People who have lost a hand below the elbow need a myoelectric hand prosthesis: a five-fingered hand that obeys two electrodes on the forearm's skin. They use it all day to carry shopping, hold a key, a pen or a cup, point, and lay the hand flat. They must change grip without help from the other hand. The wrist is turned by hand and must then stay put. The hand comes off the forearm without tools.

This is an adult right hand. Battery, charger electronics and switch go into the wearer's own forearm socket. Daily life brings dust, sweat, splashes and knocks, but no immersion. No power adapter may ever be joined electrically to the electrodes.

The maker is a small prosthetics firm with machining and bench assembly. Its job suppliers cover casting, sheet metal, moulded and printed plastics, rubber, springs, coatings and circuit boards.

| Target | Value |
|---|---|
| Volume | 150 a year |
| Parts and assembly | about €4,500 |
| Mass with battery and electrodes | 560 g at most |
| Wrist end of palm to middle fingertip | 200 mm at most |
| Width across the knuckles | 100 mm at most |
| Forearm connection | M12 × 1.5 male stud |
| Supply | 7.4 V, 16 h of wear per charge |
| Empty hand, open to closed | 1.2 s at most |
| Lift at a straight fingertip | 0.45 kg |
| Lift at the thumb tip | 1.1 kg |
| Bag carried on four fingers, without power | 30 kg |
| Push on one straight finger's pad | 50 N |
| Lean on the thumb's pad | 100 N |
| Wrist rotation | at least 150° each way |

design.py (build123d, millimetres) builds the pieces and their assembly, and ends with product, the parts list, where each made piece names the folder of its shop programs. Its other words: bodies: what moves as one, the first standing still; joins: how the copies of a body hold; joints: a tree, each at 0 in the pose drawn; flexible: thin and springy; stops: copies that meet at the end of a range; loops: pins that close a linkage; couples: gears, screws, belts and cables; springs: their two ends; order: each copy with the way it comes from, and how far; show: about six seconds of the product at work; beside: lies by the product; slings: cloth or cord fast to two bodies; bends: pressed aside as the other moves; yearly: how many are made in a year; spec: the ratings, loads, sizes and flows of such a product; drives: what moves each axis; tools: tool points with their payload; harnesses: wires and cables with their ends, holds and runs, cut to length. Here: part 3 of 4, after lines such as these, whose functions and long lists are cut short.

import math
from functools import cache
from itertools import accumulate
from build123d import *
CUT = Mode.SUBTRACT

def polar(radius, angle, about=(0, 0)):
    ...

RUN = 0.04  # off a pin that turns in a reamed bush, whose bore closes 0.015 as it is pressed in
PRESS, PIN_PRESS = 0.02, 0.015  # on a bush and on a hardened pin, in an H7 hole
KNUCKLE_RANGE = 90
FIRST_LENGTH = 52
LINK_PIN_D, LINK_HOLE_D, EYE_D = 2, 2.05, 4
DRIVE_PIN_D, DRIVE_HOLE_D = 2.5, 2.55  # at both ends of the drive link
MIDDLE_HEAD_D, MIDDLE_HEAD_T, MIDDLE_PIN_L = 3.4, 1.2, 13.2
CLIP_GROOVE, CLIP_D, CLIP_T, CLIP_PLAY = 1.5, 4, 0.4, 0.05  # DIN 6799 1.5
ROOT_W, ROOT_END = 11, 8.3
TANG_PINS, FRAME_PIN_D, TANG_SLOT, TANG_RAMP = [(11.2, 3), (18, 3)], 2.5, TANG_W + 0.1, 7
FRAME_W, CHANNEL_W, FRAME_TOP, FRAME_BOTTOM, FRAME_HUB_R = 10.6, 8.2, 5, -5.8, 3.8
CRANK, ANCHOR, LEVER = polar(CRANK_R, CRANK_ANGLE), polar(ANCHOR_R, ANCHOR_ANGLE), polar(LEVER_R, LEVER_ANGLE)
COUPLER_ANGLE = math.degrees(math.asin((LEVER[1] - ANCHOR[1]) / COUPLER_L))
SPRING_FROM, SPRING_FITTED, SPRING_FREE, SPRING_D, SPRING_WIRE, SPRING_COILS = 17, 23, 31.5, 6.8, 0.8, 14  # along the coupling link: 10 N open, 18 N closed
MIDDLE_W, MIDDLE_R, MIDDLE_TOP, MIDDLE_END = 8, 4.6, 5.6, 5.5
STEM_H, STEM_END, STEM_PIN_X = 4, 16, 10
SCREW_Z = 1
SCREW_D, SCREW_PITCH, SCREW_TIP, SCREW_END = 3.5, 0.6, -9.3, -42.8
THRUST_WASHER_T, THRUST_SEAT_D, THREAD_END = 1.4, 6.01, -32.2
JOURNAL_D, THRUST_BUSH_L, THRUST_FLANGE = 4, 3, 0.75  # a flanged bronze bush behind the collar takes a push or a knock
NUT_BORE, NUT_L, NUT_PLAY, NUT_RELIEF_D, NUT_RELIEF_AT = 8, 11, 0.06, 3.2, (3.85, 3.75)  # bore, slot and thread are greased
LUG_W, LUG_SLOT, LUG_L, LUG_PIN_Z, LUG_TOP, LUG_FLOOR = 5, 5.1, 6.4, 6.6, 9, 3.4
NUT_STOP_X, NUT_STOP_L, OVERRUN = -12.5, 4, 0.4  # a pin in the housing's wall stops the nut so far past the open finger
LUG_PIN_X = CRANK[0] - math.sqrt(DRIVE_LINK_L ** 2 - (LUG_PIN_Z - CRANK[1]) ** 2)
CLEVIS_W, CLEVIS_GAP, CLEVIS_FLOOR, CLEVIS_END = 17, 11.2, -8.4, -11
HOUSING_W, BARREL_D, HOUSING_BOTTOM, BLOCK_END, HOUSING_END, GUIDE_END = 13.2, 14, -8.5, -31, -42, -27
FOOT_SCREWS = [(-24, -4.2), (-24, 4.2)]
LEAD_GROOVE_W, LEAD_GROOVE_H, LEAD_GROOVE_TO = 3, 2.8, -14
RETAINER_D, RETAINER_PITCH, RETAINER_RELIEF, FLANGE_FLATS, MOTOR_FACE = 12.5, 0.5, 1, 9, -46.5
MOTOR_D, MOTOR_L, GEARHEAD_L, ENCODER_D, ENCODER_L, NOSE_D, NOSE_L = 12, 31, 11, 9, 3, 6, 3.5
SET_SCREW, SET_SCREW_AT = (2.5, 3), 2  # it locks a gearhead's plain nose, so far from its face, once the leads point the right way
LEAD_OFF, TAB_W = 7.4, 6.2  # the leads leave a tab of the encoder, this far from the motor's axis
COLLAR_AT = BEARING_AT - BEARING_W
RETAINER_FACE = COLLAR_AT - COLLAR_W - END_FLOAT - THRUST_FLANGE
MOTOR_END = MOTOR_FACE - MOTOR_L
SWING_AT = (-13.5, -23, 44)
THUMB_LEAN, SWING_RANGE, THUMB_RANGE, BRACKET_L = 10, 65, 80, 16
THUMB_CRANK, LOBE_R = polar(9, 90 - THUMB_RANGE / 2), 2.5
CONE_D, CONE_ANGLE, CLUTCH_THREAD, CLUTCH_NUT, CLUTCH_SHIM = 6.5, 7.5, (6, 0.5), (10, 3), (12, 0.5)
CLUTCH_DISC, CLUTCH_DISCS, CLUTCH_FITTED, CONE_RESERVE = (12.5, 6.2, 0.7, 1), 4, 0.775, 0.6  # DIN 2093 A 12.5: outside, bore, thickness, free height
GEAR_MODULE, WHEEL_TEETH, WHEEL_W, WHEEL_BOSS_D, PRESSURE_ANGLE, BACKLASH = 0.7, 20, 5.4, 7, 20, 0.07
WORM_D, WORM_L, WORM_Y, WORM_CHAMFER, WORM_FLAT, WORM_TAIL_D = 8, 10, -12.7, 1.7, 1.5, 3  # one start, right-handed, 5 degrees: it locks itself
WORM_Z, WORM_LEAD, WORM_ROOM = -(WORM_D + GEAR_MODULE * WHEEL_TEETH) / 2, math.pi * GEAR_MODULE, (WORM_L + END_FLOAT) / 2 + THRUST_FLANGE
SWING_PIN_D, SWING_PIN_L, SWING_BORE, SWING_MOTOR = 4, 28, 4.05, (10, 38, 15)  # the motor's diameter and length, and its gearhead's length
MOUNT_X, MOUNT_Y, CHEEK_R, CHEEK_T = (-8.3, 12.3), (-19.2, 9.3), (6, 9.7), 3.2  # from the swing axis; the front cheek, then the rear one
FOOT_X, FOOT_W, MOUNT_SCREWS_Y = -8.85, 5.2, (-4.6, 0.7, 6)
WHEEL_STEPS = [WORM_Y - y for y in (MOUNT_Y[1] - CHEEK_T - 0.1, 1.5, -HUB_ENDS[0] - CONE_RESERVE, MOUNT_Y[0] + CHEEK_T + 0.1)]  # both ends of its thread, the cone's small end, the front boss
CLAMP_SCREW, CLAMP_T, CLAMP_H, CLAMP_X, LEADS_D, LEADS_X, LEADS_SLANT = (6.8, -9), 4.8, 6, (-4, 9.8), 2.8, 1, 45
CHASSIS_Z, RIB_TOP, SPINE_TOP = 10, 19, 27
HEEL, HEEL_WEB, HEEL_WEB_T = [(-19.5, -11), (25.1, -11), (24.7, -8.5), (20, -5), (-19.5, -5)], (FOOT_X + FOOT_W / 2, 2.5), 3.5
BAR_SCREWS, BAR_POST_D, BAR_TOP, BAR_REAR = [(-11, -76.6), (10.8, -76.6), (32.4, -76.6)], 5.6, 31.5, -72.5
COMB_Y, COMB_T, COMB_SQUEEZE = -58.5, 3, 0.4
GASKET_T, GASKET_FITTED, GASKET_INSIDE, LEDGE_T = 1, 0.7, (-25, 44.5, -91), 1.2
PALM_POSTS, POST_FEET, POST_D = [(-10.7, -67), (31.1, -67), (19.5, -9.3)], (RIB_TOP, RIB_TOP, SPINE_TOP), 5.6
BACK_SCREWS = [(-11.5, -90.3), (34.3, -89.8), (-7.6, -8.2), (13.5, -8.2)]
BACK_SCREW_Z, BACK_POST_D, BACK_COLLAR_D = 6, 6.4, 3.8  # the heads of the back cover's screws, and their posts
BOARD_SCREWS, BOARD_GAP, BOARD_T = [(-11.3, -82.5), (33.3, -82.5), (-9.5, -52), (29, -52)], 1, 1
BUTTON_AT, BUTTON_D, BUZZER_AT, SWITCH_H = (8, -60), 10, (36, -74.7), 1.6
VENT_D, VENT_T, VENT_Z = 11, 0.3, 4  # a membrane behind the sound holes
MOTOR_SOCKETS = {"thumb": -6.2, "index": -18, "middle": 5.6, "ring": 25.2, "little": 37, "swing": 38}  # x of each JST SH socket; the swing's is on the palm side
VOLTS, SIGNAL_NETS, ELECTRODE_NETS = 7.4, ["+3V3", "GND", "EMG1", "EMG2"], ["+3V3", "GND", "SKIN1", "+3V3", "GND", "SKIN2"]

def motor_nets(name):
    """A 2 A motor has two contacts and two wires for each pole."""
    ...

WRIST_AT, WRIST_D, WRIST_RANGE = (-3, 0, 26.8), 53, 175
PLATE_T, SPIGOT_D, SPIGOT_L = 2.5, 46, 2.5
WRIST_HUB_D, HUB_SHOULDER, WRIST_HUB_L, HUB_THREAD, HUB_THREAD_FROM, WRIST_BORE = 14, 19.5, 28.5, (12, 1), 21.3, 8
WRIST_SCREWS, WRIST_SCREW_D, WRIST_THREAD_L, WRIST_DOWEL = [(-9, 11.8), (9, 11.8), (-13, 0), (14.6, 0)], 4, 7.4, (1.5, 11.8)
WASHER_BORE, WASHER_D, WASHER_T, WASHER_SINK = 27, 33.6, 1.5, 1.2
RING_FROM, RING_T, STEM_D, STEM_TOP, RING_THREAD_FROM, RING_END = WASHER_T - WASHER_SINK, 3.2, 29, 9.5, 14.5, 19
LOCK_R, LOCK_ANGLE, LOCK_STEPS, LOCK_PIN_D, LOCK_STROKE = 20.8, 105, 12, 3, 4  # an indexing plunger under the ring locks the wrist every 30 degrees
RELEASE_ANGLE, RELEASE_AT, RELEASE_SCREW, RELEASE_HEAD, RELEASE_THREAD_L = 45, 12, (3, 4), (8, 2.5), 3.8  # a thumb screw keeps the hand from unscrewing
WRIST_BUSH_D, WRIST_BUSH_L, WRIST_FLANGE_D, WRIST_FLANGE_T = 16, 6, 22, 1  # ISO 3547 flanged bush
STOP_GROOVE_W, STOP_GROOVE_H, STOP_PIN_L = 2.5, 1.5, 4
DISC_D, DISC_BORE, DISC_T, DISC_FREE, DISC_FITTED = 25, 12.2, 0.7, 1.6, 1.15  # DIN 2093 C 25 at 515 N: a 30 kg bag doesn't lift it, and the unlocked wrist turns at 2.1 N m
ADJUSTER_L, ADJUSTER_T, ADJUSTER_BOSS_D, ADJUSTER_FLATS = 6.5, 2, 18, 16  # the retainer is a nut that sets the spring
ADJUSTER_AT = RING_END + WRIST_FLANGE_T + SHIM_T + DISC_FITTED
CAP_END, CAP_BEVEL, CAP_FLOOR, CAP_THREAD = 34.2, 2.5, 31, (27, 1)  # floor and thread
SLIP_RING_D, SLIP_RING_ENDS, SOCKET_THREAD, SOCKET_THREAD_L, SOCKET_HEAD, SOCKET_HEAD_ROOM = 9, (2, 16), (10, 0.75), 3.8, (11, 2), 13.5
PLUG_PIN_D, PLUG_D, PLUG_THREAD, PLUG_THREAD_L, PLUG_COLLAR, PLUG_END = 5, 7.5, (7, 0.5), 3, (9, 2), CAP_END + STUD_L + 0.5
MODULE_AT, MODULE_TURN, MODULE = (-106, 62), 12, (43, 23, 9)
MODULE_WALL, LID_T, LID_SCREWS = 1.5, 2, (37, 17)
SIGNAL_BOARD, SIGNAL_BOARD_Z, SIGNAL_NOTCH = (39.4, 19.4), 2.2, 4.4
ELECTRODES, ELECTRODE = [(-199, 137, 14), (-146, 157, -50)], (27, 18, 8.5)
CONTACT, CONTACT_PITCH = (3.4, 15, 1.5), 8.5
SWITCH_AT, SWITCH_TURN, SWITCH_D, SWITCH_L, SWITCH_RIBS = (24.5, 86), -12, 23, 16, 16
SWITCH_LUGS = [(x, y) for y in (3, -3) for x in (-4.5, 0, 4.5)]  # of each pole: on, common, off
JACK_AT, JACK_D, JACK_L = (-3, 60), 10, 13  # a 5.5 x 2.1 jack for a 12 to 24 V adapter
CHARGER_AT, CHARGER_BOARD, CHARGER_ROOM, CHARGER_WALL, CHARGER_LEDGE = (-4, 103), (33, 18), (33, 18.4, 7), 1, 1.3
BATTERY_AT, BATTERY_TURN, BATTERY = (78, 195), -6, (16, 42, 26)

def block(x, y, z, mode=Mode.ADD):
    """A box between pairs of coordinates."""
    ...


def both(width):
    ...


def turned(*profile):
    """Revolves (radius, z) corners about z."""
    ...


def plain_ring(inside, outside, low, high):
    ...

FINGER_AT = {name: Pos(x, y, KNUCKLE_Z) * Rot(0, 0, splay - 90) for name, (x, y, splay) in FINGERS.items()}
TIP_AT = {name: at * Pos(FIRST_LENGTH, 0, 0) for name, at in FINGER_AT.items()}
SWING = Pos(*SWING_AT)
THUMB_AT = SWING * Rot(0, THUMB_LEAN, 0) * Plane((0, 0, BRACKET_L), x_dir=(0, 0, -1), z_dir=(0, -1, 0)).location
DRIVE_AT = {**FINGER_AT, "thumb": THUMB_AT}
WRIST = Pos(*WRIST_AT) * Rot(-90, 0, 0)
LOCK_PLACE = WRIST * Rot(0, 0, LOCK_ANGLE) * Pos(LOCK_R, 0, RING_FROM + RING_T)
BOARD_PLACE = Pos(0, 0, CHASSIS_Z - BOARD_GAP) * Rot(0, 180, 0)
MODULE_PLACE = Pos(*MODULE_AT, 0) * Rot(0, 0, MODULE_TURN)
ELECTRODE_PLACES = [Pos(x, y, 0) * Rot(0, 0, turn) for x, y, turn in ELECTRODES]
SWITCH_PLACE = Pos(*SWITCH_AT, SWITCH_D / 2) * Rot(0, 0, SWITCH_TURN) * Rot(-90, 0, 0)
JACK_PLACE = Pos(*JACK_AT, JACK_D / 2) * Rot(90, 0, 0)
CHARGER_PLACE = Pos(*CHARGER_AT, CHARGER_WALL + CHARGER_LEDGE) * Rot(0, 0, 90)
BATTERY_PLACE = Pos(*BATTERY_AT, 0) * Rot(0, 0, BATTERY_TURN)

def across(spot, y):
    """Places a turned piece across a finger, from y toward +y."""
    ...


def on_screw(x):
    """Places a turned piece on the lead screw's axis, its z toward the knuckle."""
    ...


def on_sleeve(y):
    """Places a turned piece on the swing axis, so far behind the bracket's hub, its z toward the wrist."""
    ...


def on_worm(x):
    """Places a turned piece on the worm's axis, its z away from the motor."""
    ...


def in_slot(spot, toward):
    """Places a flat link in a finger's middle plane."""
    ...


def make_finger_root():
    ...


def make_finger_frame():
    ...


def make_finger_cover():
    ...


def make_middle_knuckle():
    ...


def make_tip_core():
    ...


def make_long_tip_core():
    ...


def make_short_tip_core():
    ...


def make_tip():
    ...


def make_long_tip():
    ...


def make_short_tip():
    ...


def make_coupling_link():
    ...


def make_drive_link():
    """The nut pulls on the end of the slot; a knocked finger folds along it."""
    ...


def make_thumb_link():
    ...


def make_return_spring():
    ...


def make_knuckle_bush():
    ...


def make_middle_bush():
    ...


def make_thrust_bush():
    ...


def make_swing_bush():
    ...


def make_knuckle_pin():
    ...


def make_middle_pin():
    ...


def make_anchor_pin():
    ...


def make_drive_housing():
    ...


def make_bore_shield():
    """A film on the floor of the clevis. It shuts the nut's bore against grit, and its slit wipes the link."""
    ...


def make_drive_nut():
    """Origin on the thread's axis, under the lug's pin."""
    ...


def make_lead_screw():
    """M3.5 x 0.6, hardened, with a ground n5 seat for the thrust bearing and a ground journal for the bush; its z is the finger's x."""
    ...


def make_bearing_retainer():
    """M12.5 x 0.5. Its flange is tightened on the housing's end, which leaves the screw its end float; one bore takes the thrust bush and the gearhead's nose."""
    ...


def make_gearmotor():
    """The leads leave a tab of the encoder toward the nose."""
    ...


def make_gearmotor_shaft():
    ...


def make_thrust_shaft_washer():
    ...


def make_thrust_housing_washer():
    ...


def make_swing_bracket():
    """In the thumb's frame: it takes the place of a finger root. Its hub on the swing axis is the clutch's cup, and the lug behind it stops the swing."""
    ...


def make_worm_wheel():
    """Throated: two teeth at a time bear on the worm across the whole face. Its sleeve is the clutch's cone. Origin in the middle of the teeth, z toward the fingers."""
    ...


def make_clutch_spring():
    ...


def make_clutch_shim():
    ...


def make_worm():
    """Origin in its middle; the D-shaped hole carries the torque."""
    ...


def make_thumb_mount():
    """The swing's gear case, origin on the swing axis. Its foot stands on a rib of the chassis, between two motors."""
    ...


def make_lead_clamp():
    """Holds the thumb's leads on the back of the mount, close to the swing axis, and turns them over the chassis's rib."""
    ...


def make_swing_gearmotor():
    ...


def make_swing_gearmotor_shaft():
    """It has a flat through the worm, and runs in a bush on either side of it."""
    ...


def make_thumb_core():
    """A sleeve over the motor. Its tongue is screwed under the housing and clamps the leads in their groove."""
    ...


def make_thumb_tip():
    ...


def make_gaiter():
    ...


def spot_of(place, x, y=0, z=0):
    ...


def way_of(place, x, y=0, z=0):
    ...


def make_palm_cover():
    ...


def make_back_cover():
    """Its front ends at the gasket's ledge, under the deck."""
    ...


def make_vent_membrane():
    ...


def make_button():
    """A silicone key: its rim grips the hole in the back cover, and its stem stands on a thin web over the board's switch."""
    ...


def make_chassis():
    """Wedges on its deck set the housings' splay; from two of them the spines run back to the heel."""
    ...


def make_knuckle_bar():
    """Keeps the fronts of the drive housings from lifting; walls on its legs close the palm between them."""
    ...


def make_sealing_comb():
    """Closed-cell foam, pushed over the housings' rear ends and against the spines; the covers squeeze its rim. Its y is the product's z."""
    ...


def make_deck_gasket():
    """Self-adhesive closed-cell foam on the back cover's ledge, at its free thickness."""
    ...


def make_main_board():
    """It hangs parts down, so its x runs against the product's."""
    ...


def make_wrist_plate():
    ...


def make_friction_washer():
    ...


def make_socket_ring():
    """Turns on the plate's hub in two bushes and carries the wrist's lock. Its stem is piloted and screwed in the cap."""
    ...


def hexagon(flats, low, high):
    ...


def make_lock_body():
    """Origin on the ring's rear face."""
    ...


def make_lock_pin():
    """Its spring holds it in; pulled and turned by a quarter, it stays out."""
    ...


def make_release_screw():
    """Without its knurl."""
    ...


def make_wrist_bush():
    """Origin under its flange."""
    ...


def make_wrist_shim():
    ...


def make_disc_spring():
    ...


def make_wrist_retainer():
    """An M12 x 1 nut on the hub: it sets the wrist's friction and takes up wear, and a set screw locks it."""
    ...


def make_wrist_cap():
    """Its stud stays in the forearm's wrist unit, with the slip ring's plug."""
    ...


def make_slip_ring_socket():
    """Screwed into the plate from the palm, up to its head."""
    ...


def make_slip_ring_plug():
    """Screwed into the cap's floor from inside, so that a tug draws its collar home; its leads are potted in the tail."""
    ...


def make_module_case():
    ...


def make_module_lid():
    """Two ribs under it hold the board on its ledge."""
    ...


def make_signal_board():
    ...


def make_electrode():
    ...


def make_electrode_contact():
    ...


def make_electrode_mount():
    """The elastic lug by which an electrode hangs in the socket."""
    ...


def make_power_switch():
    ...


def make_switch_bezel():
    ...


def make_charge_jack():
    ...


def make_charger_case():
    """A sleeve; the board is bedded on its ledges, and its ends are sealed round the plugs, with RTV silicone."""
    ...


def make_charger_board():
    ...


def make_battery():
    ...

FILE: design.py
# ================================================================ Standard parts
def hex_socket(flats, top, depth):
    with BuildSketch(Plane.XY.offset(top), mode=Mode.PRIVATE) as key:
        RegularPolygon(flats / 2, 6, major_radius=False)
    extrude(key.sketch, amount=-depth, mode=CUT)


def headed(d, length, head, key, depth):
    with BuildPart() as p:
        add(turned((0, -length), (0.38 * d, -length), (d / 2, 0.12 * d - length), *head, (0, head[-1][1])))
        hex_socket(key, head[-1][1], depth)
    return p.part


def make_cap_screw(d, length):
    """ISO 4762."""
    r = {2: 1.9, 2.5: 2.25}[d]
    return headed(d, length, [(d / 2, 0), (r, 0), (r, 0.9 * d), (r - 0.15, d)], d - 0.5, 0.55 * d)


def make_countersunk_screw(d, length):
    """ISO 10642."""
    return headed(d, length, [(d / 2, -0.62 * d), (1.12 * d, 0)], {2: 1.3, 3: 2, 4: 2.5}[d], 0.44 * d)


def make_set_screw(d, length):
    """ISO 4026."""
    return headed(d, length, [(d / 2, 0)], d / 2, d / 2)


def make_dowel(length, hole=LINK_PIN_D):
    """Ground over size for a press fit; its hard chrome keeps the stainless links from galling."""
    r = (hole + PIN_PRESS) / 2
    return turned((0, 0), (r - 0.2, 0), (r, 0.2), (r, length - 0.2), (r - 0.2, length), (0, length))


def make_thin_nut(d, flats, height):
    """ISO 4035."""
    with BuildPart() as p:
        hexagon(flats, 0, height)
        add(turned((d / 2, 0), (flats / 2, 0), (0.6 * flats, 0.08 * flats), (0.6 * flats, height - 0.08 * flats), (flats / 2, height), (d / 2, height)), mode=Mode.INTERSECT)
    return p.part


def make_clip():
    """DIN 6799, open toward +x."""
    with BuildPart() as p:
        add(plain_ring(CLIP_GROOVE, CLIP_D, 0, CLIP_T))
        block((0, CLIP_D), both(0.85 * CLIP_GROOVE), (0, CLIP_T), CUT)
    return p.part


def make_insert():
    return turned((1, -4), (1.5, -4), (1.5, 0), (1, 0))

if __name__ == "__main__":
    fingers, drives, tips = list(FINGER_AT.values()), list(DRIVE_AT.values()), list(TIP_AT.values())
    root, frame, cover, middle = make_finger_root(), make_finger_frame(), make_finger_cover(), make_middle_knuckle()
    coupler, link, spring = make_coupling_link(), make_drive_link(), make_return_spring()
    knuckle_bush, middle_bush, knuckle_pin, middle_pin = make_knuckle_bush(), make_middle_bush(), make_knuckle_pin(), make_middle_pin()
    housing, nut, screw, retainer = make_drive_housing(), make_drive_nut(), make_lead_screw(), make_bearing_retainer()
    motor, shaft, thrust_bush, set_screw = make_gearmotor(), make_gearmotor_shaft(), make_thrust_bush(), make_set_screw(*SET_SCREW)
    shaft_washer, housing_washer, wrist_bush = make_thrust_shaft_washer(), make_thrust_housing_washer(), make_wrist_bush()
    core, cap, insert = make_tip_core(), make_tip(), make_insert()
    electrode, contact, lug = make_electrode(), make_electrode_contact(), make_electrode_mount()
    dowel, frame_pin, anchor_pin = {length: make_dowel(length) for length in (4, 8, 10)}, make_dowel(FRAME_W, FRAME_PIN_D), make_anchor_pin()
    nut_pin, crank_pin, clip, shield, clutch_spring = make_dowel(LUG_W, DRIVE_PIN_D), make_dowel(ROOT_W, DRIVE_PIN_D), make_clip(), make_bore_shield(), make_clutch_spring()
    sunk = {size: make_countersunk_screw(*size) for size in ((2, 6), (2, 8), (3, 20), (4, 10))}
    caps = {size: make_cap_screw(*size) for size in ((2, 4), (2, 10), (2, 20), (2.5, 22))}
    on_nose = (NOSE_D - RUN / 2) / 2 + SET_SCREW[1]
    upward, lug_pin = Rot(180, 0, 0), (LUG_PIN_X, LUG_PIN_Z)
    lid_screws = [MODULE_PLACE * place for place in GridLocations(*LID_SCREWS, 2, 2).local_locations]
    assembly = Compound(children=[
        Location() * make_chassis(),  # Chassis-1
        Location() * make_knuckle_bar(),  # Knuckle bar-1
        Location() * make_palm_cover(),  # Palm cover-1
        Location() * make_back_cover(),  # Back cover-1
        Plane.XZ.offset(-COMB_Y).location * make_sealing_comb(),  # Sealing comb-1
        Pos(0, 0, CHASSIS_Z - GASKET_FITTED) * make_deck_gasket(),  # Deck gasket-1
        Pos(*BUTTON_AT, 0) * make_button(),  # Button-1
        Pos(*BUZZER_AT, VENT_Z) * make_vent_membrane(),  # Vent membrane-1
        BOARD_PLACE * make_main_board(),  # Main board-1
        *[at * housing for at in drives],  # Drive housing
        *[at * Plane.YZ.offset(CLEVIS_FLOOR).location * shield for at in fingers],  # Bore shield
        *[at * Pos(LUG_PIN_X, 0, SCREW_Z) * nut for at in drives],  # Drive nut
        *[at * on_screw(0) * screw for at in drives],  # Lead screw
        *[at * on_screw(COLLAR_AT) * shaft_washer for at in drives],  # Thrust bearing shaft washer
        *[at * on_screw(COLLAR_AT) * housing_washer for at in drives],  # Thrust bearing housing washer
        *[at * on_screw(RETAINER_FACE + THRUST_FLANGE) * upward * thrust_bush for at in drives],  # Thrust bush
        on_worm(WORM_ROOM - THRUST_FLANGE) * upward * thrust_bush,  # Thrust bush-6
        *[at * on_screw(0) * retainer for at in drives],  # Bearing retainer
        *[at * on_screw(MOTOR_FACE) * motor for at in drives],  # Gearmotor
        *[at * on_screw(MOTOR_FACE) * shaft for at in drives],  # Gearmotor shaft
        *[at * Pos(MOTOR_FACE + SET_SCREW_AT, 0, SCREW_Z + on_nose) * set_screw for at in drives],  # Set screw
        SWING * Pos(MOUNT_X[1] - SET_SCREW_AT, WORM_Y - on_nose, WORM_Z) * Rot(90, 0, 0) * set_screw,  # Set screw-6
        WRIST * Pos(0, -HUB_THREAD[0] / 2 - SET_SCREW[1], ADJUSTER_AT + (ADJUSTER_T + ADJUSTER_L) / 2) * Rot(90, 0, 0) * set_screw,  # Set screw-7
        *[at * in_slot(lug_pin, CRANK) * link for at in fingers],  # Drive link
        THUMB_AT * in_slot(lug_pin, THUMB_CRANK) * make_thumb_link(),  # Thumb link-1
        *[at * across(lug_pin, -LUG_W / 2) * nut_pin for at in drives],  # Nut pin
        *[at * across((NUT_STOP_X, SCREW_Z), -HOUSING_W / 2) * dowel[NUT_STOP_L] for at in fingers],  # Nut stop pin
        *[at * across(CRANK, -ROOT_W / 2) * crank_pin for at in fingers],  # Crank pin
        THUMB_AT * across(THUMB_CRANK, -ROOT_W / 2) * crank_pin,  # Crank pin-5
        *[at * across((0, 0), -CLEVIS_W / 2) * knuckle_pin for at in drives],  # Knuckle pin
        *[at * Rot(0, 0, turn) * across((0, 0), -ROOT_W / 2) * knuckle_bush for at in drives for turn in (0, 180)],  # Knuckle bush
        *[at * root for at in fingers],  # Finger root
        *[at * frame for at in fingers],  # Finger frame
        *[at * across(spot, -FRAME_W / 2) * frame_pin for at in fingers for spot in TANG_PINS],  # Frame pin
        *[at * cover for at in fingers],  # Finger cover
        *[at * in_slot(ANCHOR, (FIRST_LENGTH + LEVER[0], LEVER[1])) * coupler for at in fingers],  # Coupling link
        *[at * Pos(ANCHOR[0], 0, ANCHOR[1]) * Rot(0, 90 - COUPLER_ANGLE, 0) * Pos(0, 0, SPRING_FROM) * spring for at in fingers],  # Return spring
        *[at * across(ANCHOR, -CLEVIS_W / 2) * anchor_pin for at in drives],  # Anchor pin
        *[at * middle for at in tips],  # Middle knuckle
        *[at * Rot(0, 0, turn) * across((0, 0), -MIDDLE_W / 2) * middle_bush for at in tips for turn in (0, 180)],  # Middle bush
        *[at * across((0, 0), -FRAME_W / 2 - MIDDLE_HEAD_T) * middle_pin for at in tips],  # Middle pin
        *[at * Rot(0, -90, 0) * across((0, 0), FRAME_W / 2 + 1.5 * CLIP_PLAY) * clip for at in tips],  # Middle clip
        *[at * across(LEVER, -4) * dowel[8] for at in tips],  # Lever pin
        *[at * across((STEM_PIN_X, 0), -5) * dowel[10] for at in tips],  # Tip pin
        *[TIP_AT[name] * core for name in ("index", "ring")],  # Tip core
        TIP_AT["middle"] * make_long_tip_core(),  # Long tip core-1
        TIP_AT["little"] * make_short_tip_core(),  # Short tip core-1
        TIP_AT["index"] * cap,  # Index tip-1
        TIP_AT["middle"] * make_long_tip(),  # Middle tip-1
        TIP_AT["ring"] * cap,  # Ring tip-1
        TIP_AT["little"] * make_short_tip(),  # Little tip-1
        SWING * make_thumb_mount(),  # Thumb mount-1
        SWING * make_lead_clamp(),  # Lead clamp-1
        SWING * Pos(CLAMP_SCREW[0], MOUNT_Y[1] + CLAMP_T, CLAMP_SCREW[1]) * Rot(-90, 0, 0) * sunk[2, 8],  # Clamp screw-1
        on_worm(-WORM_ROOM + THRUST_FLANGE) * make_swing_bush(),  # Swing bush-1
        on_worm(0) * make_worm(),  # Worm-1
        on_worm(MOUNT_X[1]) * make_swing_gearmotor(),  # Swing gearmotor-1
        on_worm(MOUNT_X[1]) * make_swing_gearmotor_shaft(),  # Swing gearmotor shaft-1
        SWING * Pos(0, WORM_Y, 0) * Rot(90, 0, 0) * make_worm_wheel(),  # Worm wheel-1
        SWING * across((0, 0), (sum(MOUNT_Y) - SWING_PIN_L) / 2) * make_dowel(SWING_PIN_L, SWING_PIN_D),  # Swing pin-1
        THUMB_AT * make_swing_bracket(),  # Swing bracket-1
        on_sleeve(0) * make_clutch_shim(),  # Clutch shim-1
        *[on_sleeve(CLUTCH_SHIM[1] + (k + 0.5) * CLUTCH_FITTED) * Rot(180 * k, 0, 0) * Pos(0, 0, -CLUTCH_DISC[3] / 2) * clutch_spring for k in range(CLUTCH_DISCS)],  # Clutch spring
        on_sleeve(CLUTCH_SHIM[1] + CLUTCH_DISCS * CLUTCH_FITTED) * make_thin_nut(CLUTCH_THREAD[0], *CLUTCH_NUT),  # Clutch nut-1
        THUMB_AT * make_thumb_core(),  # Thumb core-1
        THUMB_AT * make_thumb_tip(),  # Thumb tip-1
        Location() * make_gaiter(),  # Gaiter-1
        WRIST * make_wrist_plate(),  # Wrist plate-1
        WRIST * make_friction_washer(),  # Friction washer-1
        WRIST * make_socket_ring(),  # Socket ring-1
        WRIST * Pos(0, 0, WASHER_T) * wrist_bush,  # Wrist bush-1
        WRIST * Pos(0, 0, RING_END) * upward * wrist_bush,  # Wrist bush-2
        WRIST * Pos(0, 0, RING_END + WRIST_FLANGE_T) * make_wrist_shim(),  # Wrist shim-1
        WRIST * Pos(0, 0, ADJUSTER_AT - (DISC_FREE + DISC_FITTED) / 2) * make_disc_spring(),  # Disc spring-1
        WRIST * Pos(0, 0, ADJUSTER_AT) * make_wrist_retainer(),  # Wrist retainer-1
        WRIST * make_wrist_cap(),  # Wrist cap-1
        WRIST * Rot(0, 0, RELEASE_ANGLE) * Pos(STEM_D / 2, 0, RELEASE_AT) * Rot(0, 90, 0) * make_release_screw(),  # Release screw-1
        LOCK_PLACE * make_lock_body(),  # Wrist lock body-1
        LOCK_PLACE * make_lock_pin(),  # Wrist lock pin-1
        WRIST * make_slip_ring_socket(),  # Slip ring socket-1
        WRIST * make_slip_ring_plug(),  # Slip ring plug-1
        WRIST * Pos(0, LOCK_R, 0.2 - STOP_GROOVE_H) * dowel[STOP_PIN_L],  # Stop pin-1
        WRIST * Pos(*WRIST_DOWEL, -PLATE_T - SPIGOT_L - HEEL_WEB_T) * dowel[8],  # Wrist dowel-1
        *[at * Pos(x, y, HOUSING_BOTTOM - 2) * upward * sunk[2, 6] for at in drives for x, y in FOOT_SCREWS],  # Housing screw
        *[Pos(x, y, BAR_TOP) * sunk[3, 20] for x, y in BAR_SCREWS],  # Bar screw
        *[Pos(FOOT_X, SWING_AT[1] + y, CHASSIS_Z) * upward * caps[2.5, 22] for y in MOUNT_SCREWS_Y],  # Mount screw
        *[WRIST * Pos(x, y, -0.2) * sunk[4, 10] for x, y in WRIST_SCREWS],  # Wrist screw
        *[Pos(x, y, CHASSIS_Z - BOARD_GAP - BOARD_T) * upward * caps[2, 4] for x, y in BOARD_SCREWS],  # Board screw
        *[Pos(x, y, CHASSIS_Z + 2.2) * upward * caps[2, 10] for x, y in PALM_POSTS[:2]],  # Palm screw
        Pos(*PALM_POSTS[2], CHASSIS_Z) * upward * caps[2, 20],  # Heel screw-1
        *[Pos(x, y, BACK_SCREW_Z) * upward * sunk[2, 6] for x, y in BACK_SCREWS[:2]],  # Front cover screw
        *[Pos(x, y, BACK_SCREW_Z) * upward * sunk[2, 8] for x, y in BACK_SCREWS[2:]],  # Rear cover screw
        *[Pos(x, y, foot) * upward * insert for (x, y), foot in zip(PALM_POSTS, POST_FEET)],  # Insert
        MODULE_PLACE * make_module_case(),  # Module case-1
        MODULE_PLACE * Pos(0, 0, SIGNAL_BOARD_Z) * make_signal_board(),  # Signal board-1
        MODULE_PLACE * Pos(0, 0, MODULE[2] - LID_T) * make_module_lid(),  # Module lid-1
        *[place * Pos(0, 0, MODULE[2] - LID_T) * insert for place in lid_screws],  # Insert
        *[place * Pos(0, 0, MODULE[2]) * sunk[2, 6] for place in lid_screws],  # Lid screw
        *[place * electrode for place in ELECTRODE_PLACES],  # Electrode
        *[place * Pos(k * CONTACT_PITCH, 0, ELECTRODE[2] - 0.5) * contact for place in ELECTRODE_PLACES for k in (-1, 0, 1)],  # Electrode contact
        *[place * Pos(-ELECTRODE[0] / 2, 0, 0) * lug for place in ELECTRODE_PLACES],  # Electrode mount
        SWITCH_PLACE * make_power_switch(),  # Power switch-1
        SWITCH_PLACE * make_switch_bezel(),  # Switch bezel-1
        JACK_PLACE * make_charge_jack(),  # Charge jack-1
        CHARGER_PLACE * make_charger_case(),  # Charger case-1
        CHARGER_PLACE * make_charger_board(),  # Charger board-1
        BATTERY_PLACE * make_battery(),  # Battery-1
    ])


# ================================================================ Product
def made(folder, material, finish, **more):
    return {"folder": folder, "material": material, "finish": finish, **more}


def thread(male, d, pitch, start, end):
    return {"male": male, "d": d, "pitch": pitch, "from": start, "to": end}


def steel_part(name, grams, **more):
    return {"bought": name, "finish": "steel", "material": "steel", "grams": grams, **more}


def hard_pin(length, hole=LINK_PIN_D):
    return {"bought": f"hardened, hard-chromed and ground dowel pin {hole + PIN_PRESS:g} x {length}", "finish": "chrome", "material": "steel"}


def copies(name, *numbers):
    return [f"{name}-{n}" for n in numbers]


def put(names, way=None, travel=30):
    return {"put": [names] if isinstance(names, str) else names, **({"from": way, "travel": travel} if way else {})}


ALUMINIUM, STRONG_ALUMINIUM, STAINLESS = "aluminium 6061-T6", "aluminium 7075-T6", "stainless steel 420"
GREY, SOFT_GREY, BLACK, SOFT_BLACK, DARK = "#a3a7a3 plastic", "#8e9192 rubber", "#17181c anodised aluminium", "#26292f rubber", "#363c4c plastic"
GEARMOTOR = "coreless DC gear motor 12 mm 7.2 V 2 A 41000 rpm, 36:1 planetary, Hall encoder"
SWING_GEARMOTOR = "coreless DC gear motor 10 mm 7.2 V 1 A 41000 rpm, 216:1 planetary, Hall encoder"
THRUST_BEARING = "thrust ball bearing F6-12M, 6 x 12 x 4.5"
SLIP_RING = "coaxial plug-in slip ring, 6 ways, two of them 7 A, screw-in socket and plug with potted leads"
WRIST_LOCK = "miniature spring indexing plunger M6 x 0.75, pin 3 x 4, with rest position"
EMG = "myoelectric electrode 27 x 18, three contacts, 3.3 V"
SWITCH = "latching push switch 19 mm, two changeover poles, 12 V 10 A"
CORES = {"index": "Tip core-1", "middle": "Long tip core-1", "ring": "Tip core-2", "little": "Short tip core-1"}
CLUTCH = ["Clutch shim-1", *copies("Clutch spring", *range(1, CLUTCH_DISCS + 1)), "Clutch nut-1"]
X, Y, Z = (1, 0, 0), (0, 1, 0), (0, 0, 1)
DOWN, FORWARD = (0, 0, -1), (0, -1, 0)

bodies, joins, joints, loops, couples, springs, motors, order = {"palm": ["Chassis-1"]}, [], [], [], [], [], [], []

for n, (name, at) in enumerate(DRIVE_AT.items(), 1):
    is_thumb = name == "thumb"
    carrier, crank_body = ("thumb", "thumb bracket") if is_thumb else ("palm", f"{name} first")
    crank, crank_piece, link_piece = (THUMB_CRANK, "Swing bracket-1", "Thumb link-1") if is_thumb else (CRANK, f"Finger root-{n}", f"Drive link-{n}")
    gearmotor, thrust_bearing = [f"Gearmotor-{n}", f"Gearmotor shaft-{n}"], [f"Thrust bearing shaft washer-{n}", f"Thrust bearing housing washer-{n}"]
    pair = (2 * n - 1, 2 * n)
    out, back, left, right = way_of(at, 1), way_of(at, -1), way_of(at, 0, -1), way_of(at, 0, 1)
    bodies[f"{name} link"] = [link_piece]
    bodies[f"{name} nut"] = [f"Drive nut-{n}", f"Nut pin-{n}"]
    bodies[f"{name} screw"] = [f"Lead screw-{n}", gearmotor[1], thrust_bearing[0]]
    joins += [[f"Nut pin-{n}", f"Drive nut-{n}", "press"], [f"Crank pin-{n}", crank_piece, "press"], [f"Knuckle pin-{n}", f"Drive housing-{n}", "press"],
              *[[f"Knuckle bush-{k}", crank_piece, "press"] for k in pair], [f"Anchor pin-{n}", f"Drive housing-{n}", "press"],
              [thrust_bearing[0], f"Lead screw-{n}", "press"], [f"Thrust bush-{n}", f"Bearing retainer-{n}", "press"]]
    steps = [put(crank_piece), put(f"Knuckle bush-{pair[0]}", left), put(f"Knuckle bush-{pair[1]}", right)]
    if is_thumb:
        bodies["thumb bracket"] = [crank_piece, "Worm wheel-1", *CLUTCH, f"Crank pin-{n}", *copies("Knuckle bush", *pair)]
        # Only the gaiter's cuff moves with the thumb; its bead stays in the palm cover
        bodies["thumb"] = ["Gaiter-1", f"Drive housing-{n}", f"Knuckle pin-{n}", f"Bearing retainer-{n}", gearmotor[0], "Thumb core-1", "Thumb tip-1",
                           thrust_bearing[1], f"Thrust bush-{n}", f"Set screw-{n}", f"Anchor pin-{n}", *copies("Housing screw", *pair)]
        joints += [{"name": "thumb swing", "type": "hinge", "on": "palm", "moves": "thumb bracket", "at": SWING_AT, "axis": FORWARD, "range": [0, SWING_RANGE]},
                   {"name": "thumb", "type": "hinge", "on": "thumb bracket", "moves": "thumb", "at": spot_of(at, 0), "axis": right, "range": [0, THUMB_RANGE]}]
        steps += [put("Worm wheel-1", FORWARD), *[put(piece, Y) for piece in CLUTCH]]
    else:
        knuckle, tip_piece = f"Middle knuckle-{n}", f"{name.capitalize()} tip-1"
        bodies[crank_body] = [crank_piece, f"Finger frame-{n}", f"Finger cover-{n}", f"Crank pin-{n}", f"Middle pin-{n}", f"Middle clip-{n}",
                              *copies("Knuckle bush", *pair), *copies("Frame pin", *pair)]
        bodies[f"{name} tip"] = [knuckle, f"Lever pin-{n}", f"Tip pin-{n}", CORES[name], tip_piece, *copies("Middle bush", *pair)]
        bodies[f"{name} coupler"] = [f"Coupling link-{n}", f"Return spring-{n}"]
        joins += [*[[f"Frame pin-{k}", piece, "press"] for k in pair for piece in (crank_piece, f"Finger frame-{n}")], *[[f"Middle bush-{k}", knuckle, "press"] for k in pair],
                  [f"Middle pin-{n}", f"Finger frame-{n}", "press"], [f"Lever pin-{n}", knuckle, "press"], [f"Tip pin-{n}", knuckle, "press"],
                  [f"Nut stop pin-{n}", f"Drive housing-{n}", "press"], [f"Bore shield-{n}", f"Drive housing-{n}", "glue"],
                  [tip_piece, CORES[name], "press"]]  # the tip is stretched on, and its bead drops into a groove
        joints += [{"name": name, "type": "hinge", "on": "palm", "moves": crank_body, "at": spot_of(at, 0), "axis": left, "range": [0, KNUCKLE_RANGE]},
                   {"name": f"{name} middle joint", "type": "hinge", "on": crank_body, "moves": f"{name} tip", "at": spot_of(at, FIRST_LENGTH), "axis": left},
                   {"name": f"{name} coupler", "type": "hinge", "on": "palm", "moves": f"{name} coupler", "at": spot_of(at, ANCHOR[0], 0, ANCHOR[1]), "axis": left}]
        loops.append({"between": [f"{name} coupler", f"{name} tip"], "at": spot_of(TIP_AT[name], LEVER[0], 0, LEVER[1]), "axis": left})
        (x0, z0), (x1, z1) = (polar(s, COUPLER_ANGLE, ANCHOR) for s in (SPRING_FROM, SPRING_FROM + SPRING_FITTED))
        springs.append({"copy": f"Return spring-{n}", "from": [crank_body, spot_of(at, x0, 0, z0)], "to": [f"{name} coupler", spot_of(at, x1, 0, z1)]})
        along_link = way_of(at, x0 - x1, 0, z0 - z1)
        steps += [put(f"Finger frame-{n}", out), put(copies("Frame pin", *pair), left), put(f"Finger cover-{n}", out, 55),
                  {"group": f"{name} end", "steps": [put(knuckle), put(f"Middle bush-{pair[0]}", left), put(f"Middle bush-{pair[1]}", right), put(f"Coupling link-{n}", along_link),
                                                     put(f"Lever pin-{n}", left), put(f"Return spring-{n}", along_link, 45), put(CORES[name], out), put(f"Tip pin-{n}", left)]},
                  put(f"@{name} end", way_of(at, 1, 0, 0.08), 60), put(f"Middle pin-{n}", left), put(f"Middle clip-{n}", DOWN), put(tip_piece, way_of(at, 1, 0, 0.15), 40)]
    joints += [{"name": f"{name} link", "type": "hinge", "on": crank_body, "moves": f"{name} link", "at": spot_of(at, crank[0], 0, crank[1]), "axis": left},
               {"name": f"{name} nut", "type": "slide", "on": carrier, "moves": f"{name} nut", "at": spot_of(at, LUG_PIN_X, 0, SCREW_Z), "axis": back},
               {"name": f"{name} screw", "type": "hinge", "on": carrier, "moves": f"{name} screw", "at": spot_of(at, COLLAR_AT, 0, SCREW_Z), "axis": out}]
    # In the four fingers this pin lies in the end of a slot, where the return spring keeps it
    loops.append({"between": [f"{name} link", f"{name} nut"], "at": spot_of(at, LUG_PIN_X, 0, LUG_PIN_Z), "axis": left})
    couples.append({"follows": f"{name} screw", "drive": f"{name} nut", "ratio": 360 / SCREW_PITCH, "between": [f"Lead screw-{n}", f"Drive nut-{n}"]})
    # 1.7 mN m/A at 1.05 A rated (1.8 mN m, 1.4 W of loss) and 2 A peak, a 36:1 gearhead at 80% and a greased 0.6 mm lead give 155 and 295 N at the nut.
    # The torques are at the shortest crank arm, less pin friction and return spring. A grip is held by the locked screw, without current.
    motors.append({"joint": name, "by": gearmotor, **({"rated": 0.93, "peak": 1.75, "speed": 80} if is_thumb else {"rated": 0.56, "peak": 1.16, "speed": 90})})
    order += [{"group": f"{name} unit", "steps": [
        *steps,
        {"group": f"{name} nut set", "steps": [put(f"Drive nut-{n}"), put(link_piece, way_of(at, 0, 0, 1)), put(f"Nut pin-{n}", left)]},
        put(f"@{name} nut set", back), put(f"Crank pin-{n}", left), put(f"Drive housing-{n}", back, 40), put(f"Knuckle pin-{n}", left),
        put(f"Anchor pin-{n}", left), *([] if is_thumb else [put(f"Nut stop pin-{n}", left), put(f"Bore shield-{n}", DOWN)]),
        {"group": f"{name} screw set", "steps": [put(f"Lead screw-{n}"), put(thrust_bearing, out)]}, put(f"@{name} screw set", back, 40),
        {"group": f"{name} retainer set", "steps": [put(f"Bearing retainer-{n}"), put(f"Thrust bush-{n}", out)]}, put(f"@{name} retainer set", back),
        put(gearmotor, back), put(f"Set screw-{n}", way_of(at, 0, 0, 1))]}]

THUMB_UP = way_of(THUMB_AT, -1)
bodies["worm"] = ["Worm-1", "Swing gearmotor shaft-1"]
bodies["socket ring"] = ["Socket ring-1", *copies("Wrist bush", 1, 2), "Stop pin-1", "Wrist lock body-1", "Wrist cap-1", "Release screw-1", "Slip ring plug-1"]
bodies["lock pin"] = ["Wrist lock pin-1"]
joints += [{"name": "worm", "type": "hinge", "on": "palm", "moves": "worm", "at": spot_of(on_worm(0), 0), "axis": X},
           {"name": "wrist", "type": "hinge", "on": "palm", "moves": "socket ring", "at": spot_of(WRIST, 0, 0, 10), "axis": Y, "range": [-WRIST_RANGE, WRIST_RANGE],
            "after": {"wrist lock": LOCK_STROKE}, "holds_by": ["Wrist lock pin-1", "Wrist plate-1"]},
           {"name": "wrist lock", "type": "slide", "on": "socket ring", "moves": "lock pin", "at": spot_of(LOCK_PLACE, 0), "axis": Y, "range": [0, LOCK_STROKE],
            "holds_by": ["Wrist lock pin-1", "Wrist lock body-1"]}]
couples.append({"follows": "worm", "drive": "thumb swing", "ratio": -WHEEL_TEETH, "between": ["Worm-1", "Worm wheel-1"]})
joins += [*[[piece, "Thumb mount-1", "press"] for piece in ("Swing bush-1", "Thrust bush-6", "Swing pin-1")],
          ["Charger board-1", "Charger case-1", "glue"], ["Sealing comb-1", "Chassis-1", "glue"], ["Deck gasket-1", "Back cover-1", "glue"],
          ["Thumb tip-1", "Thumb core-1", "press"], ["Vent membrane-1", "Back cover-1", "glue"],
          *[[f"Wrist bush-{k}", "Socket ring-1", "press"] for k in (1, 2)],
          ["Gaiter-1", "Thumb tip-1", "glue"],  # RTV silicone
          ["Gaiter-1", "Palm cover-1", "snap"],  # the bead is also bedded in RTV silicone, which peels off the nylon
          ["Button-1", "Back cover-1", "press"], ["Stop pin-1", "Socket ring-1", "press"], ["Wrist dowel-1", "Chassis-1", "press"],
          *[[f"Insert-{k}", "Palm cover-1" if k < 4 else "Module case-1", "press"] for k in range(1, 8)]]  # knurled, and set with heat
# Every thread in metal but the greased lead screws, the wrist retainer, the ring's thread in the cap and the thumb screw gets medium threadlocker; the cap's stud gets it when it is fitted in the forearm. Bushes are pressed with a steel slip in the slit behind the cheek.
order += [
    put("Chassis-1"),
    *[step for n, (name, at) in enumerate(FINGER_AT.items(), 1) for step in (put(f"@{name} unit", way_of(at, 1), 85), put(copies("Housing screw", 2 * n - 1, 2 * n), DOWN))],
    put("Knuckle bar-1", Z), put(copies("Bar screw", 1, 2, 3), Z), put("Sealing comb-1", Z),
    {"group": "thumb on its mount", "steps": [
        put("Thumb mount-1"), *[{"put": [piece], "path": [(way * THRUST_BUSH_L, 0, 0), (0, -25, 0)]} for piece, way in (("Swing bush-1", 1), ("Thrust bush-6", -1))],
        put("Worm-1", FORWARD), put(["Swing gearmotor-1", "Swing gearmotor shaft-1"], X), put("Set screw-6", FORWARD), put("@thumb unit", THUMB_UP), put("Swing pin-1", FORWARD)]},
    put("@thumb on its mount", Z), put(copies("Mount screw", 1, 2, 3), DOWN), put("Lead clamp-1", Y), put("Clamp screw-1", Y),
    {"group": "wrist hub", "steps": [put("Wrist plate-1"), put("Slip ring socket-1", FORWARD)]},
    {"group": "bushed ring", "steps": [put("Socket ring-1"), put("Wrist bush-1", FORWARD), put("Wrist bush-2", Y), put("Stop pin-1", FORWARD), put(["Wrist lock body-1", "Wrist lock pin-1"], Y)]},
    {"group": "forearm side", "steps": [put("Wrist cap-1"), put("Slip ring plug-1", FORWARD, 50)]},
    put("Wrist dowel-1", Y), put("@wrist hub", Y), put(copies("Wrist screw", 1, 2, 3, 4), Y, 50), put("Friction washer-1", Y, 45), put("@bushed ring", Y, 45),
    put("Wrist shim-1", Y), put("Disc spring-1", Y), put("Wrist retainer-1", Y), put("Set screw-7", Z), put("@forearm side", Y, 40),
    put("Release screw-1", way_of(WRIST, *polar(1, RELEASE_ANGLE))),
    put("Main board-1", DOWN), put(copies("Board screw", 1, 2, 3, 4), DOWN),
    put("Thumb core-1", THUMB_UP, 60), put(copies("Housing screw", 9, 10), Y),
    {"group": "palm shell", "steps": [put("Palm cover-1"), put(copies("Insert", 1, 2, 3), DOWN)]},
    {"put": ["@palm shell"], "path": [(0, 0, 12), tuple(110 * v for v in THUMB_UP)]}, put([*copies("Palm screw", 1, 2), "Heel screw-1"], DOWN),
    put("Thumb tip-1", THUMB_UP, 60), put("Gaiter-1", THUMB_UP, 120),
    {"group": "back shell", "steps": [put("Back cover-1"), put("Button-1", Z), put("Vent membrane-1", Z), put("Deck gasket-1", Z)]},
    put("@back shell", DOWN), put(copies("Front cover screw", 1, 2) + copies("Rear cover screw", 1, 2), DOWN),
    put("Module case-1", Z), put(copies("Insert", 4, 5, 6, 7), Z), put("Signal board-1", Z), put("Module lid-1", Z), put(copies("Lid screw", 1, 2, 3, 4), Z),
    *[put([f"Electrode-{k}", f"Electrode mount-{k}", *copies("Electrode contact", 3 * k - 2, 3 * k - 1, 3 * k)], Z) for k in (1, 2)],
    put(["Power switch-1", "Switch bezel-1"], Z), put("Charger case-1", Z), put("Charger board-1", Y, 40), put("Charge jack-1", Z), put("Battery-1", Z),
]

# ---- Wiring. Pins
# Rails:
#   PACK  7.4 V: 2S pack, whose protection cuts out at 6 A > XT30 > the commons of the two-pole power switch, in AWG20 (6.7 A).
#   VBAT  switch on: both poles > slip ring > Micro-Fit J8. The charger is then cut off at both poles.
#   CHARGE  switch off: 12 to 24 V jack > damping resistor, fuse and diode > charger board, 8.3 V and 0.5 A, with a timer and the pack's thermistor > 1 A fuse > both poles.
#         Hand and electrodes are then cut off at both poles, so no adapter is ever joined to the skin, and the jack's pin is never live.
#   VM    7.4 V behind the 5 A fuse F1: six MOSFET bridges with dead time. An amplifier on each Kelvin shunt feeds the controller, and its comparator
#         chops the bridge at 2 A (the swing at 1 A); the controller keeps the sum under 5 A.
#         A resettable fuse in each bridge's high side guards its leads: 1.5 A for a pair of AWG30, 0.75 A for the swing's single ones.
#   +3V3  converter U2 behind the 0.35 A resettable fuse F2: controller, radio, six encoders, signal board and electrodes; 0.05 A at rest, 0.15 A at most.
# Gate driver and socket of each motor; its Hall encoder reaches two inputs of the controller U1 through the same plug:
#   thumb U10, J1; index U20, J2; middle U30, J3; ring U40, J4; little U50, J5; thumb swing U60, J6.
# Electrodes: ribbon > signal board J2, and its J1 > inline plug > slip ring > J7 > two converter inputs of U1.
# No wire crosses the wrist: the slip ring's plug turns with the forearm socket, and stays there when the hand is taken off.
# The mode button and the buzzer sit on the board. Screws and worm lock themselves, so there is no brake; the power switch cuts all drives.
# The axes are zeroed on their open stops at a low current, the swing again after its clutch has slipped; the controller stores their counts when the supply falls.
# At a fully open finger it runs the nut 0.3 further, so that the stop and not the screw bears a load on the straight finger.
MOTOR_LEADS = {"M1": ("red", 0.7), "M2": ("black", 0.7), "+3V3": ("blue", 0.01), "GND": ("brown", 0.01), "A": ("yellow", 0.001), "B": ("green", 0.001)}  # colour, amps a wire
SUPPLY_AMPS, CHARGE_AMPS = 4.5, 0.5


def end_on(copy, by, place, at, out, row, **more):
    return {"on": copy, "by": by, "at": spot_of(place, *at), "out": way_of(place, *out), "row": way_of(place, *row), **more}


def inline(by, at, heading, **more):
    return {"by": by, "at": at, "out": (*polar(1, heading), 0), "row": (*polar(1, heading % 180 + 90), 0), **more}


def encoder_tab(motor, at):
    return end_on(motor, "lead", at, (MOTOR_END + ENCODER_L, 0, SCREW_Z - LEAD_OFF), X, Y, pitch=0.7)


def motor_harness(name, motor, *runs, holds=None):
    socket = {"board": "Main board-1", "ref": f"J{list(MOTOR_SOCKETS).index(name) + 1}", "keyed": "numbered sleeve", "after": "Board screw-4"}
    leads = [(net, *MOTOR_LEADS[net.split("_")[-1]]) for net in motor_nets(name)]
    return {"name": f"{name.capitalize()} motor leads", "after": "Mount screw-3", "ends": {"motor": motor, "board": socket}, "holds": holds or {}, "runs": list(runs),
            "wires": [[net, f"motor.{pin}", f"board.{pin}", f"AWG30 PTFE {colour}", amps] for pin, (net, colour, amps) in enumerate(leads, 1)]}


def signal_wires(first, second):
    return [[net, f"{first}.{pin}", f"{second}.{pin}", "AWG30 PTFE grey", 0.01] for pin, net in enumerate(SIGNAL_NETS, 1)]


def slip_ring_end(copy, z, way):
    """Four signal leads, then the two of the supply, in a circle."""
    return end_on(copy, "lead", WRIST, (0, 0, z), (0, 0, way), X, pins={str(pin): spot_of(WRIST, *polar(2, 60 * pin), z) for pin in range(1, 7)})


FINGER_LEADS = {"index": [26], "middle": [26], "ring": [28], "little": [26]}  # free length
THUMB_LOOP = [(-12, -5, -10.5), (-5, -10.5, -6), (2, -11, -2.5), (9, -10, -6.5), (16, -4, -11)]  # past the end of the flexion axis, inside the gaiter
SIGNAL_PLUG, BATTERY_PLUG = ((-40, 55, 2), 5), ((52, 157, 3), 50)  # place and heading
harnesses = [
    *[motor_harness(name, encoder_tab(f"Gearmotor-{n}", at), ["motor", *FINGER_LEADS[name], "board"]) for n, (name, at) in enumerate(FINGER_AT.items(), 1)],
    motor_harness("thumb", encoder_tab("Gearmotor-5", THUMB_AT),
                  ["motor", 48.5, spot_of(THUMB_AT, -50, 0, -6.9), "groove"],
                  {"via": ["groove", 66, *[spot_of(THUMB_AT, *spot) for spot in THUMB_LOOP], "clamp"], "cover": "braid"},
                  ["clamp", 60, (-4.5, -12, 27.5), (-2, -11.3, 17), (-2, -15.5, 8), (-4, -27, 5), "board"],
                  holds={"groove": {"by": "Thumb core-1", "at": spot_of(THUMB_AT, -26, 0, HOUSING_BOTTOM + LEAD_GROOVE_H / 2), "along": way_of(THUMB_AT, 1), "after": "Thumb core-1"},
                         "clamp": {"by": "Lead clamp-1", "at": spot_of(SWING, LEADS_X, MOUNT_Y[1] + LEADS_D / 2, CLAMP_SCREW[1]), "along": way_of(Rot(0, -LEADS_SLANT, 0), *DOWN), "after": "Lead clamp-1"}}),
    motor_harness("swing", end_on("Swing gearmotor-1", "lead", SWING, (MOUNT_X[1] + SWING_MOTOR[1], WORM_Y, WORM_Z), X, Y, pitch=0.7),
                  ["motor", 45, (42.5, -33, 30), (42.5, -26, 22), (40.5, -25, 14), "board"]),
    {"name": "Palm loom", "after": "Board screw-4",
     "ends": {"ring": slip_ring_end("Slip ring socket-1", SLIP_RING_ENDS[0], -1), "supply": {"board": "Main board-1", "ref": "J8"}, "signals": {"board": "Main board-1", "ref": "J7"}},
     "holds": {"fork": {"at": (5, -11.5, 24), "along": (0.5, -0.5, -0.7)}},
     "runs": [["ring", 18, "fork"], ["fork", 30, "supply"], ["fork", 36, (11, -22, 11), "signals"]],
     "wires": [*signal_wires("ring", "signals"), ["VBAT", "ring.5", "supply.1", "AWG20 PTFE red", SUPPLY_AMPS], ["GND", "ring.6", "supply.2", "AWG20 PTFE white", SUPPLY_AMPS]]},
    {"name": "Wrist loom",  # the plug's leads are threaded through the stud before their ends are made
     "ends": {"ring": slip_ring_end("Slip ring plug-1", PLUG_END, 1),
              "module": inline("PicoBlade 4", *SIGNAL_PLUG, mates="Module leads.plug", fitted_in_place=True),
              "switch": end_on("Power switch-1", "solder", SWITCH_PLACE, (0, 0, SWITCH_L + 4), Z, X,
                               pins={str(pin): spot_of(SWITCH_PLACE, *lug, SWITCH_L + 4) for pin, lug in enumerate(SWITCH_LUGS, 1)}),
              "charger": {"board": "Charger board-1", "ref": "J2", "fitted_in_place": True},
              "battery": inline("XT30", BATTERY_PLUG[0], BATTERY_PLUG[1] + 180, mates="Battery leads.plug", fitted_in_place=True)},
     "holds": {"outer fork": {"at": spot_of(WRIST, 0, 0, PLUG_END + 8), "along": Y},
               "case tape": {"by": "tape", "on": "Charger case-1", "at": spot_of(CHARGER_PLACE, 0, 0, CHARGER_ROOM[2] + CHARGER_WALL + 1.6), "along": Y},
               "switch fork": {"at": (30, 137, 6), "along": (1, -0.3, 0)}},
     "runs": [{"via": ["ring", 8, "outer fork"], "cover": "shrink"},
              {"via": ["outer fork", 55, (-10, 63, 18), (-24, 57.5, 3), "module"], "cover": "twisted"},
              ["outer fork", 56, (-3.5, 78, 18), "case tape"],
              {"via": ["case tape", 96, (-4, 121, 11), (-11, 137, 3), (-7, 151, 3), (10, 146, 4), "switch fork"], "dressed": True},
              ["switch fork", 37, (37, 126, 9), "switch"], ["switch fork", 22, (39, 141, 4), "battery"], ["charger", 42, (10, 141, 8), "switch fork"]],
     "wires": [*signal_wires("ring", "module"),
               *[[net, start, end, f"AWG20 silicone {colour}", amps] for net, start, end, colour, amps in (
                   ("PACK", "battery.2", "switch.2", "red", SUPPLY_AMPS), ("PACK_GND", "battery.1", "switch.5", "white", SUPPLY_AMPS),
                   ("VBAT", "switch.1", "ring.5", "red", SUPPLY_AMPS), ("GND", "switch.4", "ring.6", "white", SUPPLY_AMPS),
                   ("CHARGE", "charger.1", "switch.3", "red", CHARGE_AMPS), ("CHARGE_GND", "charger.2", "switch.6", "white", CHARGE_AMPS))]]},
    {"name": "Jack leads",
     "ends": {"jack": end_on("Charge jack-1", "solder", JACK_PLACE, (0, 0, -JACK_L), DOWN, X, pitch=4), "charger": {"board": "Charger board-1", "ref": "J1"}},
     "runs": [["jack", 10, "charger"]],
     "wires": [["ADAPTER", "jack.1", "charger.1", "AWG26 silicone red", CHARGE_AMPS], ["CHARGE_GND", "jack.2", "charger.2", "AWG26 silicone white", CHARGE_AMPS]]},
    {"name": "Battery leads",
     "ends": {"pack": end_on("Battery-1", "lead", BATTERY_PLACE, (-BATTERY[0] / 2, -15, 7), (-1, -1, 0), (1, -1, 0), pitch=2),
              "plug": inline("XT30", *BATTERY_PLUG, mates="Wrist loom.battery")},
     "runs": [["pack", 21, "plug"]],
     "wires": [["PACK_GND", "pack.1", "plug.1", "AWG20 silicone black", SUPPLY_AMPS], ["PACK", "pack.2", "plug.2", "AWG20 silicone red", SUPPLY_AMPS]]},
    {"name": "Thermistor leads",
     "ends": {"pack": end_on("Battery-1", "lead", BATTERY_PLACE, (-BATTERY[0] / 2, -10, 6), (-1, -1, 0), (1, -1, 0), pitch=0.8), "charger": {"board": "Charger board-1", "ref": "J3"}},
     "runs": [{"via": ["pack", 114, (48, 163, 1), (34, 143, 1), (10, 144, 1), (-7, 137, 1), "charger"], "cover": "twisted", "dressed": True}],
     "wires": [["NTC", "pack.1", "charger.1", "AWG30 PTFE white", 0.001], ["CHARGE_GND", "pack.2", "charger.2", "AWG30 PTFE white", 0.001]]},
    {"name": "Module leads", "after": "Signal board-1",
     "ends": {"board": {"board": "Signal board-1", "ref": "J1"}, "plug": inline("PicoBlade 4", SIGNAL_PLUG[0], SIGNAL_PLUG[1] + 180, mates="Wrist loom.module")},
     "runs": [{"via": ["board", 88, (-76, 71, 4), (-69, 62, 5), (-76, 51, 6), (-83, 55, 4), (-76, 57, 2), (-66, 52, 2), "plug"], "cover": "twisted", "dressed": True}],
     "wires": signal_wires("board", "plug")},
    {"name": "Electrode ribbon", "after": "Signal board-1",
     "ends": {"board": {"board": "Signal board-1", "ref": "J2"},
              **{f"electrode {k}": end_on(f"Electrode-{k}", "solder", ELECTRODE_PLACES[k - 1], (-8, side * ELECTRODE[1] / 2, 2), (0, side, 0), X, pitch=0.8, after=f"Electrode-{k}")
                 for k, side in ((1, -1), (2, 1))}},
     "holds": {"split": {"at": (-202, 107, 3), "along": (-0.3, 1, 0)}},
     "runs": [{"via": via, "cover": "bonded"} for via in (
         ["board", 100, (-155, 60, 3), (-182, 75, 3), "split"], ["split", 20, "electrode 1"],
         ["split", 205, (-214, 133, 7.5), (-210, 175, 2), (-200, 204, 2), (-172, 213, 2), (-143, 202, 2), (-135, 184, 2), "electrode 2"])],
     "wires": [[net, f"board.{pin + 1}", f"electrode {pin // 3 + 1}.{pin % 3 + 1}", "AWG30 silicone white", 0.01] for pin, net in enumerate(ELECTRODE_NETS)]},
]

product = {
    "name": "Myoelectric hand prosthesis",
    "yearly": 150,
    "pieces": {
        "Chassis": made("chassis", STRONG_ALUMINIUM, BLACK),
        "Knuckle bar": made("knuckle_bar", ALUMINIUM, BLACK),
        "Palm cover": made("palm_cover", "PA12", GREY),
        "Back cover": made("back_cover", "PA12", "#7c8083 plastic"),
        "Button": made("button", "silicone", SOFT_BLACK),
        "Main board": made("main_board", "FR4", "green plastic"),
        "Sealing comb": made("sealing_comb", "foam", "black rubber"),
        "Deck gasket": made("deck_gasket", "foam", "black rubber"),
        "Bore shield": made("bore_shield", "PET", "black plastic"),
        "Drive housing": made("drive_housing", STRONG_ALUMINIUM, "#8b8f90 anodised aluminium",
                              threads=[thread(False, RETAINER_D, RETAINER_PITCH, (HOUSING_END, 0, SCREW_Z), (RETAINER_FACE + 0.2, 0, SCREW_Z))]),
        "Drive nut": made("drive_nut", "phosphor bronze", "bronze", threads=[thread(False, SCREW_D, SCREW_PITCH, (LUG_L / 2, 0, 0), (LUG_L / 2 - NUT_L, 0, 0))]),
        "Lead screw": made("lead_screw", STAINLESS, "stainless steel", threads=[thread(True, SCREW_D, SCREW_PITCH, (0, 0, SCREW_TIP), (0, 0, THREAD_END))]),
        "Bearing retainer": made("bearing_retainer", STRONG_ALUMINIUM, "aluminium",
                                 threads=[thread(True, RETAINER_D, RETAINER_PITCH, (0, 0, RETAINER_FACE), (0, 0, HOUSING_END + RETAINER_RELIEF))]),
        "Drive link": made("drive_link", "stainless spring steel 301", "stainless steel"),
        "Thumb link": made("thumb_link", "stainless spring steel 301", "stainless steel"),
        "Coupling link": made("coupling_link", "stainless spring steel 301", "stainless steel"),
        "Return spring": made("return_spring", "stainless steel 304", "stainless steel"),
        "Knuckle pin": made("knuckle_pin", STAINLESS, "stainless steel"),
        "Middle pin": made("middle_pin", STAINLESS, "stainless steel"),
        "Anchor pin": made("anchor_pin", STAINLESS, "stainless steel"),
        "Thrust bush": made("thrust_bush", "phosphor bronze", "bronze"),
        "Knuckle bush": made("knuckle_bush", "phosphor bronze", "bronze"),
        "Swing bush": made("swing_bush", "phosphor bronze", "bronze"),
        "Middle bush": made("middle_bush", "phosphor bronze", "bronze"),
        "Finger root": made("finger_root", STRONG_ALUMINIUM, "polished aluminium"),
        "Finger frame": made("finger_frame", STRONG_ALUMINIUM, "#8b8f90 anodised aluminium"),
        "Finger cover": made("finger_cover", "PA12", GREY),
        "Middle knuckle": made("middle_knuckle", STRONG_ALUMINIUM, "polished aluminium"),
        "Tip core": made("tip_core", "PA12", GREY),
        "Long tip core": made("long_tip_core", "PA12", GREY),
        "Short tip core": made("short_tip_core", "PA12", GREY),
        "Index tip": made("tip", "silicone", SOFT_BLACK),
        "Middle tip": made("long_tip", "silicone", SOFT_BLACK),
        "Ring tip": made("tip", "silicone", "#a0a19d rubber"),
        "Little tip": made("short_tip", "silicone", "#a0a19d rubber"),
        "Thumb mount": made("thumb_mount", STRONG_ALUMINIUM, "aluminium"),
        "Swing bracket": made("swing_bracket", STRONG_ALUMINIUM, "aluminium"),
        "Lead clamp": made("lead_clamp", "PA12", GREY),
        "Worm": made("worm", STAINLESS, "stainless steel"),
        "Worm wheel": made("worm_wheel", "phosphor bronze", "bronze", threads=[thread(True, *CLUTCH_THREAD, (0, 0, WHEEL_STEPS[0]), (0, 0, WHEEL_STEPS[1]))]),
        "Thumb core": made("thumb_core", "PA12", GREY),
        "Thumb tip": made("thumb_tip", "silicone", SOFT_GREY),
        "Gaiter": made("gaiter", "silicone", SOFT_GREY),
        "Wrist plate": made("wrist_plate", STRONG_ALUMINIUM, BLACK,
                            threads=[thread(True, *HUB_THREAD, (0, 0, WRIST_HUB_L), (0, 0, HUB_THREAD_FROM)), thread(False, *SOCKET_THREAD, (0, 0, -PLATE_T - SPIGOT_L), (0, 0, 0))]),
        "Friction washer": made("friction_washer", "acetal (POM)", "black plastic"),
        "Socket ring": made("socket_ring", ALUMINIUM, "polished aluminium", threads=[thread(True, *CAP_THREAD, (0, 0, RING_END), (0, 0, RING_THREAD_FROM))]),
        "Wrist retainer": made("wrist_retainer", STRONG_ALUMINIUM, "aluminium", threads=[thread(False, *HUB_THREAD, (0, 0, 0), (0, 0, ADJUSTER_L))]),
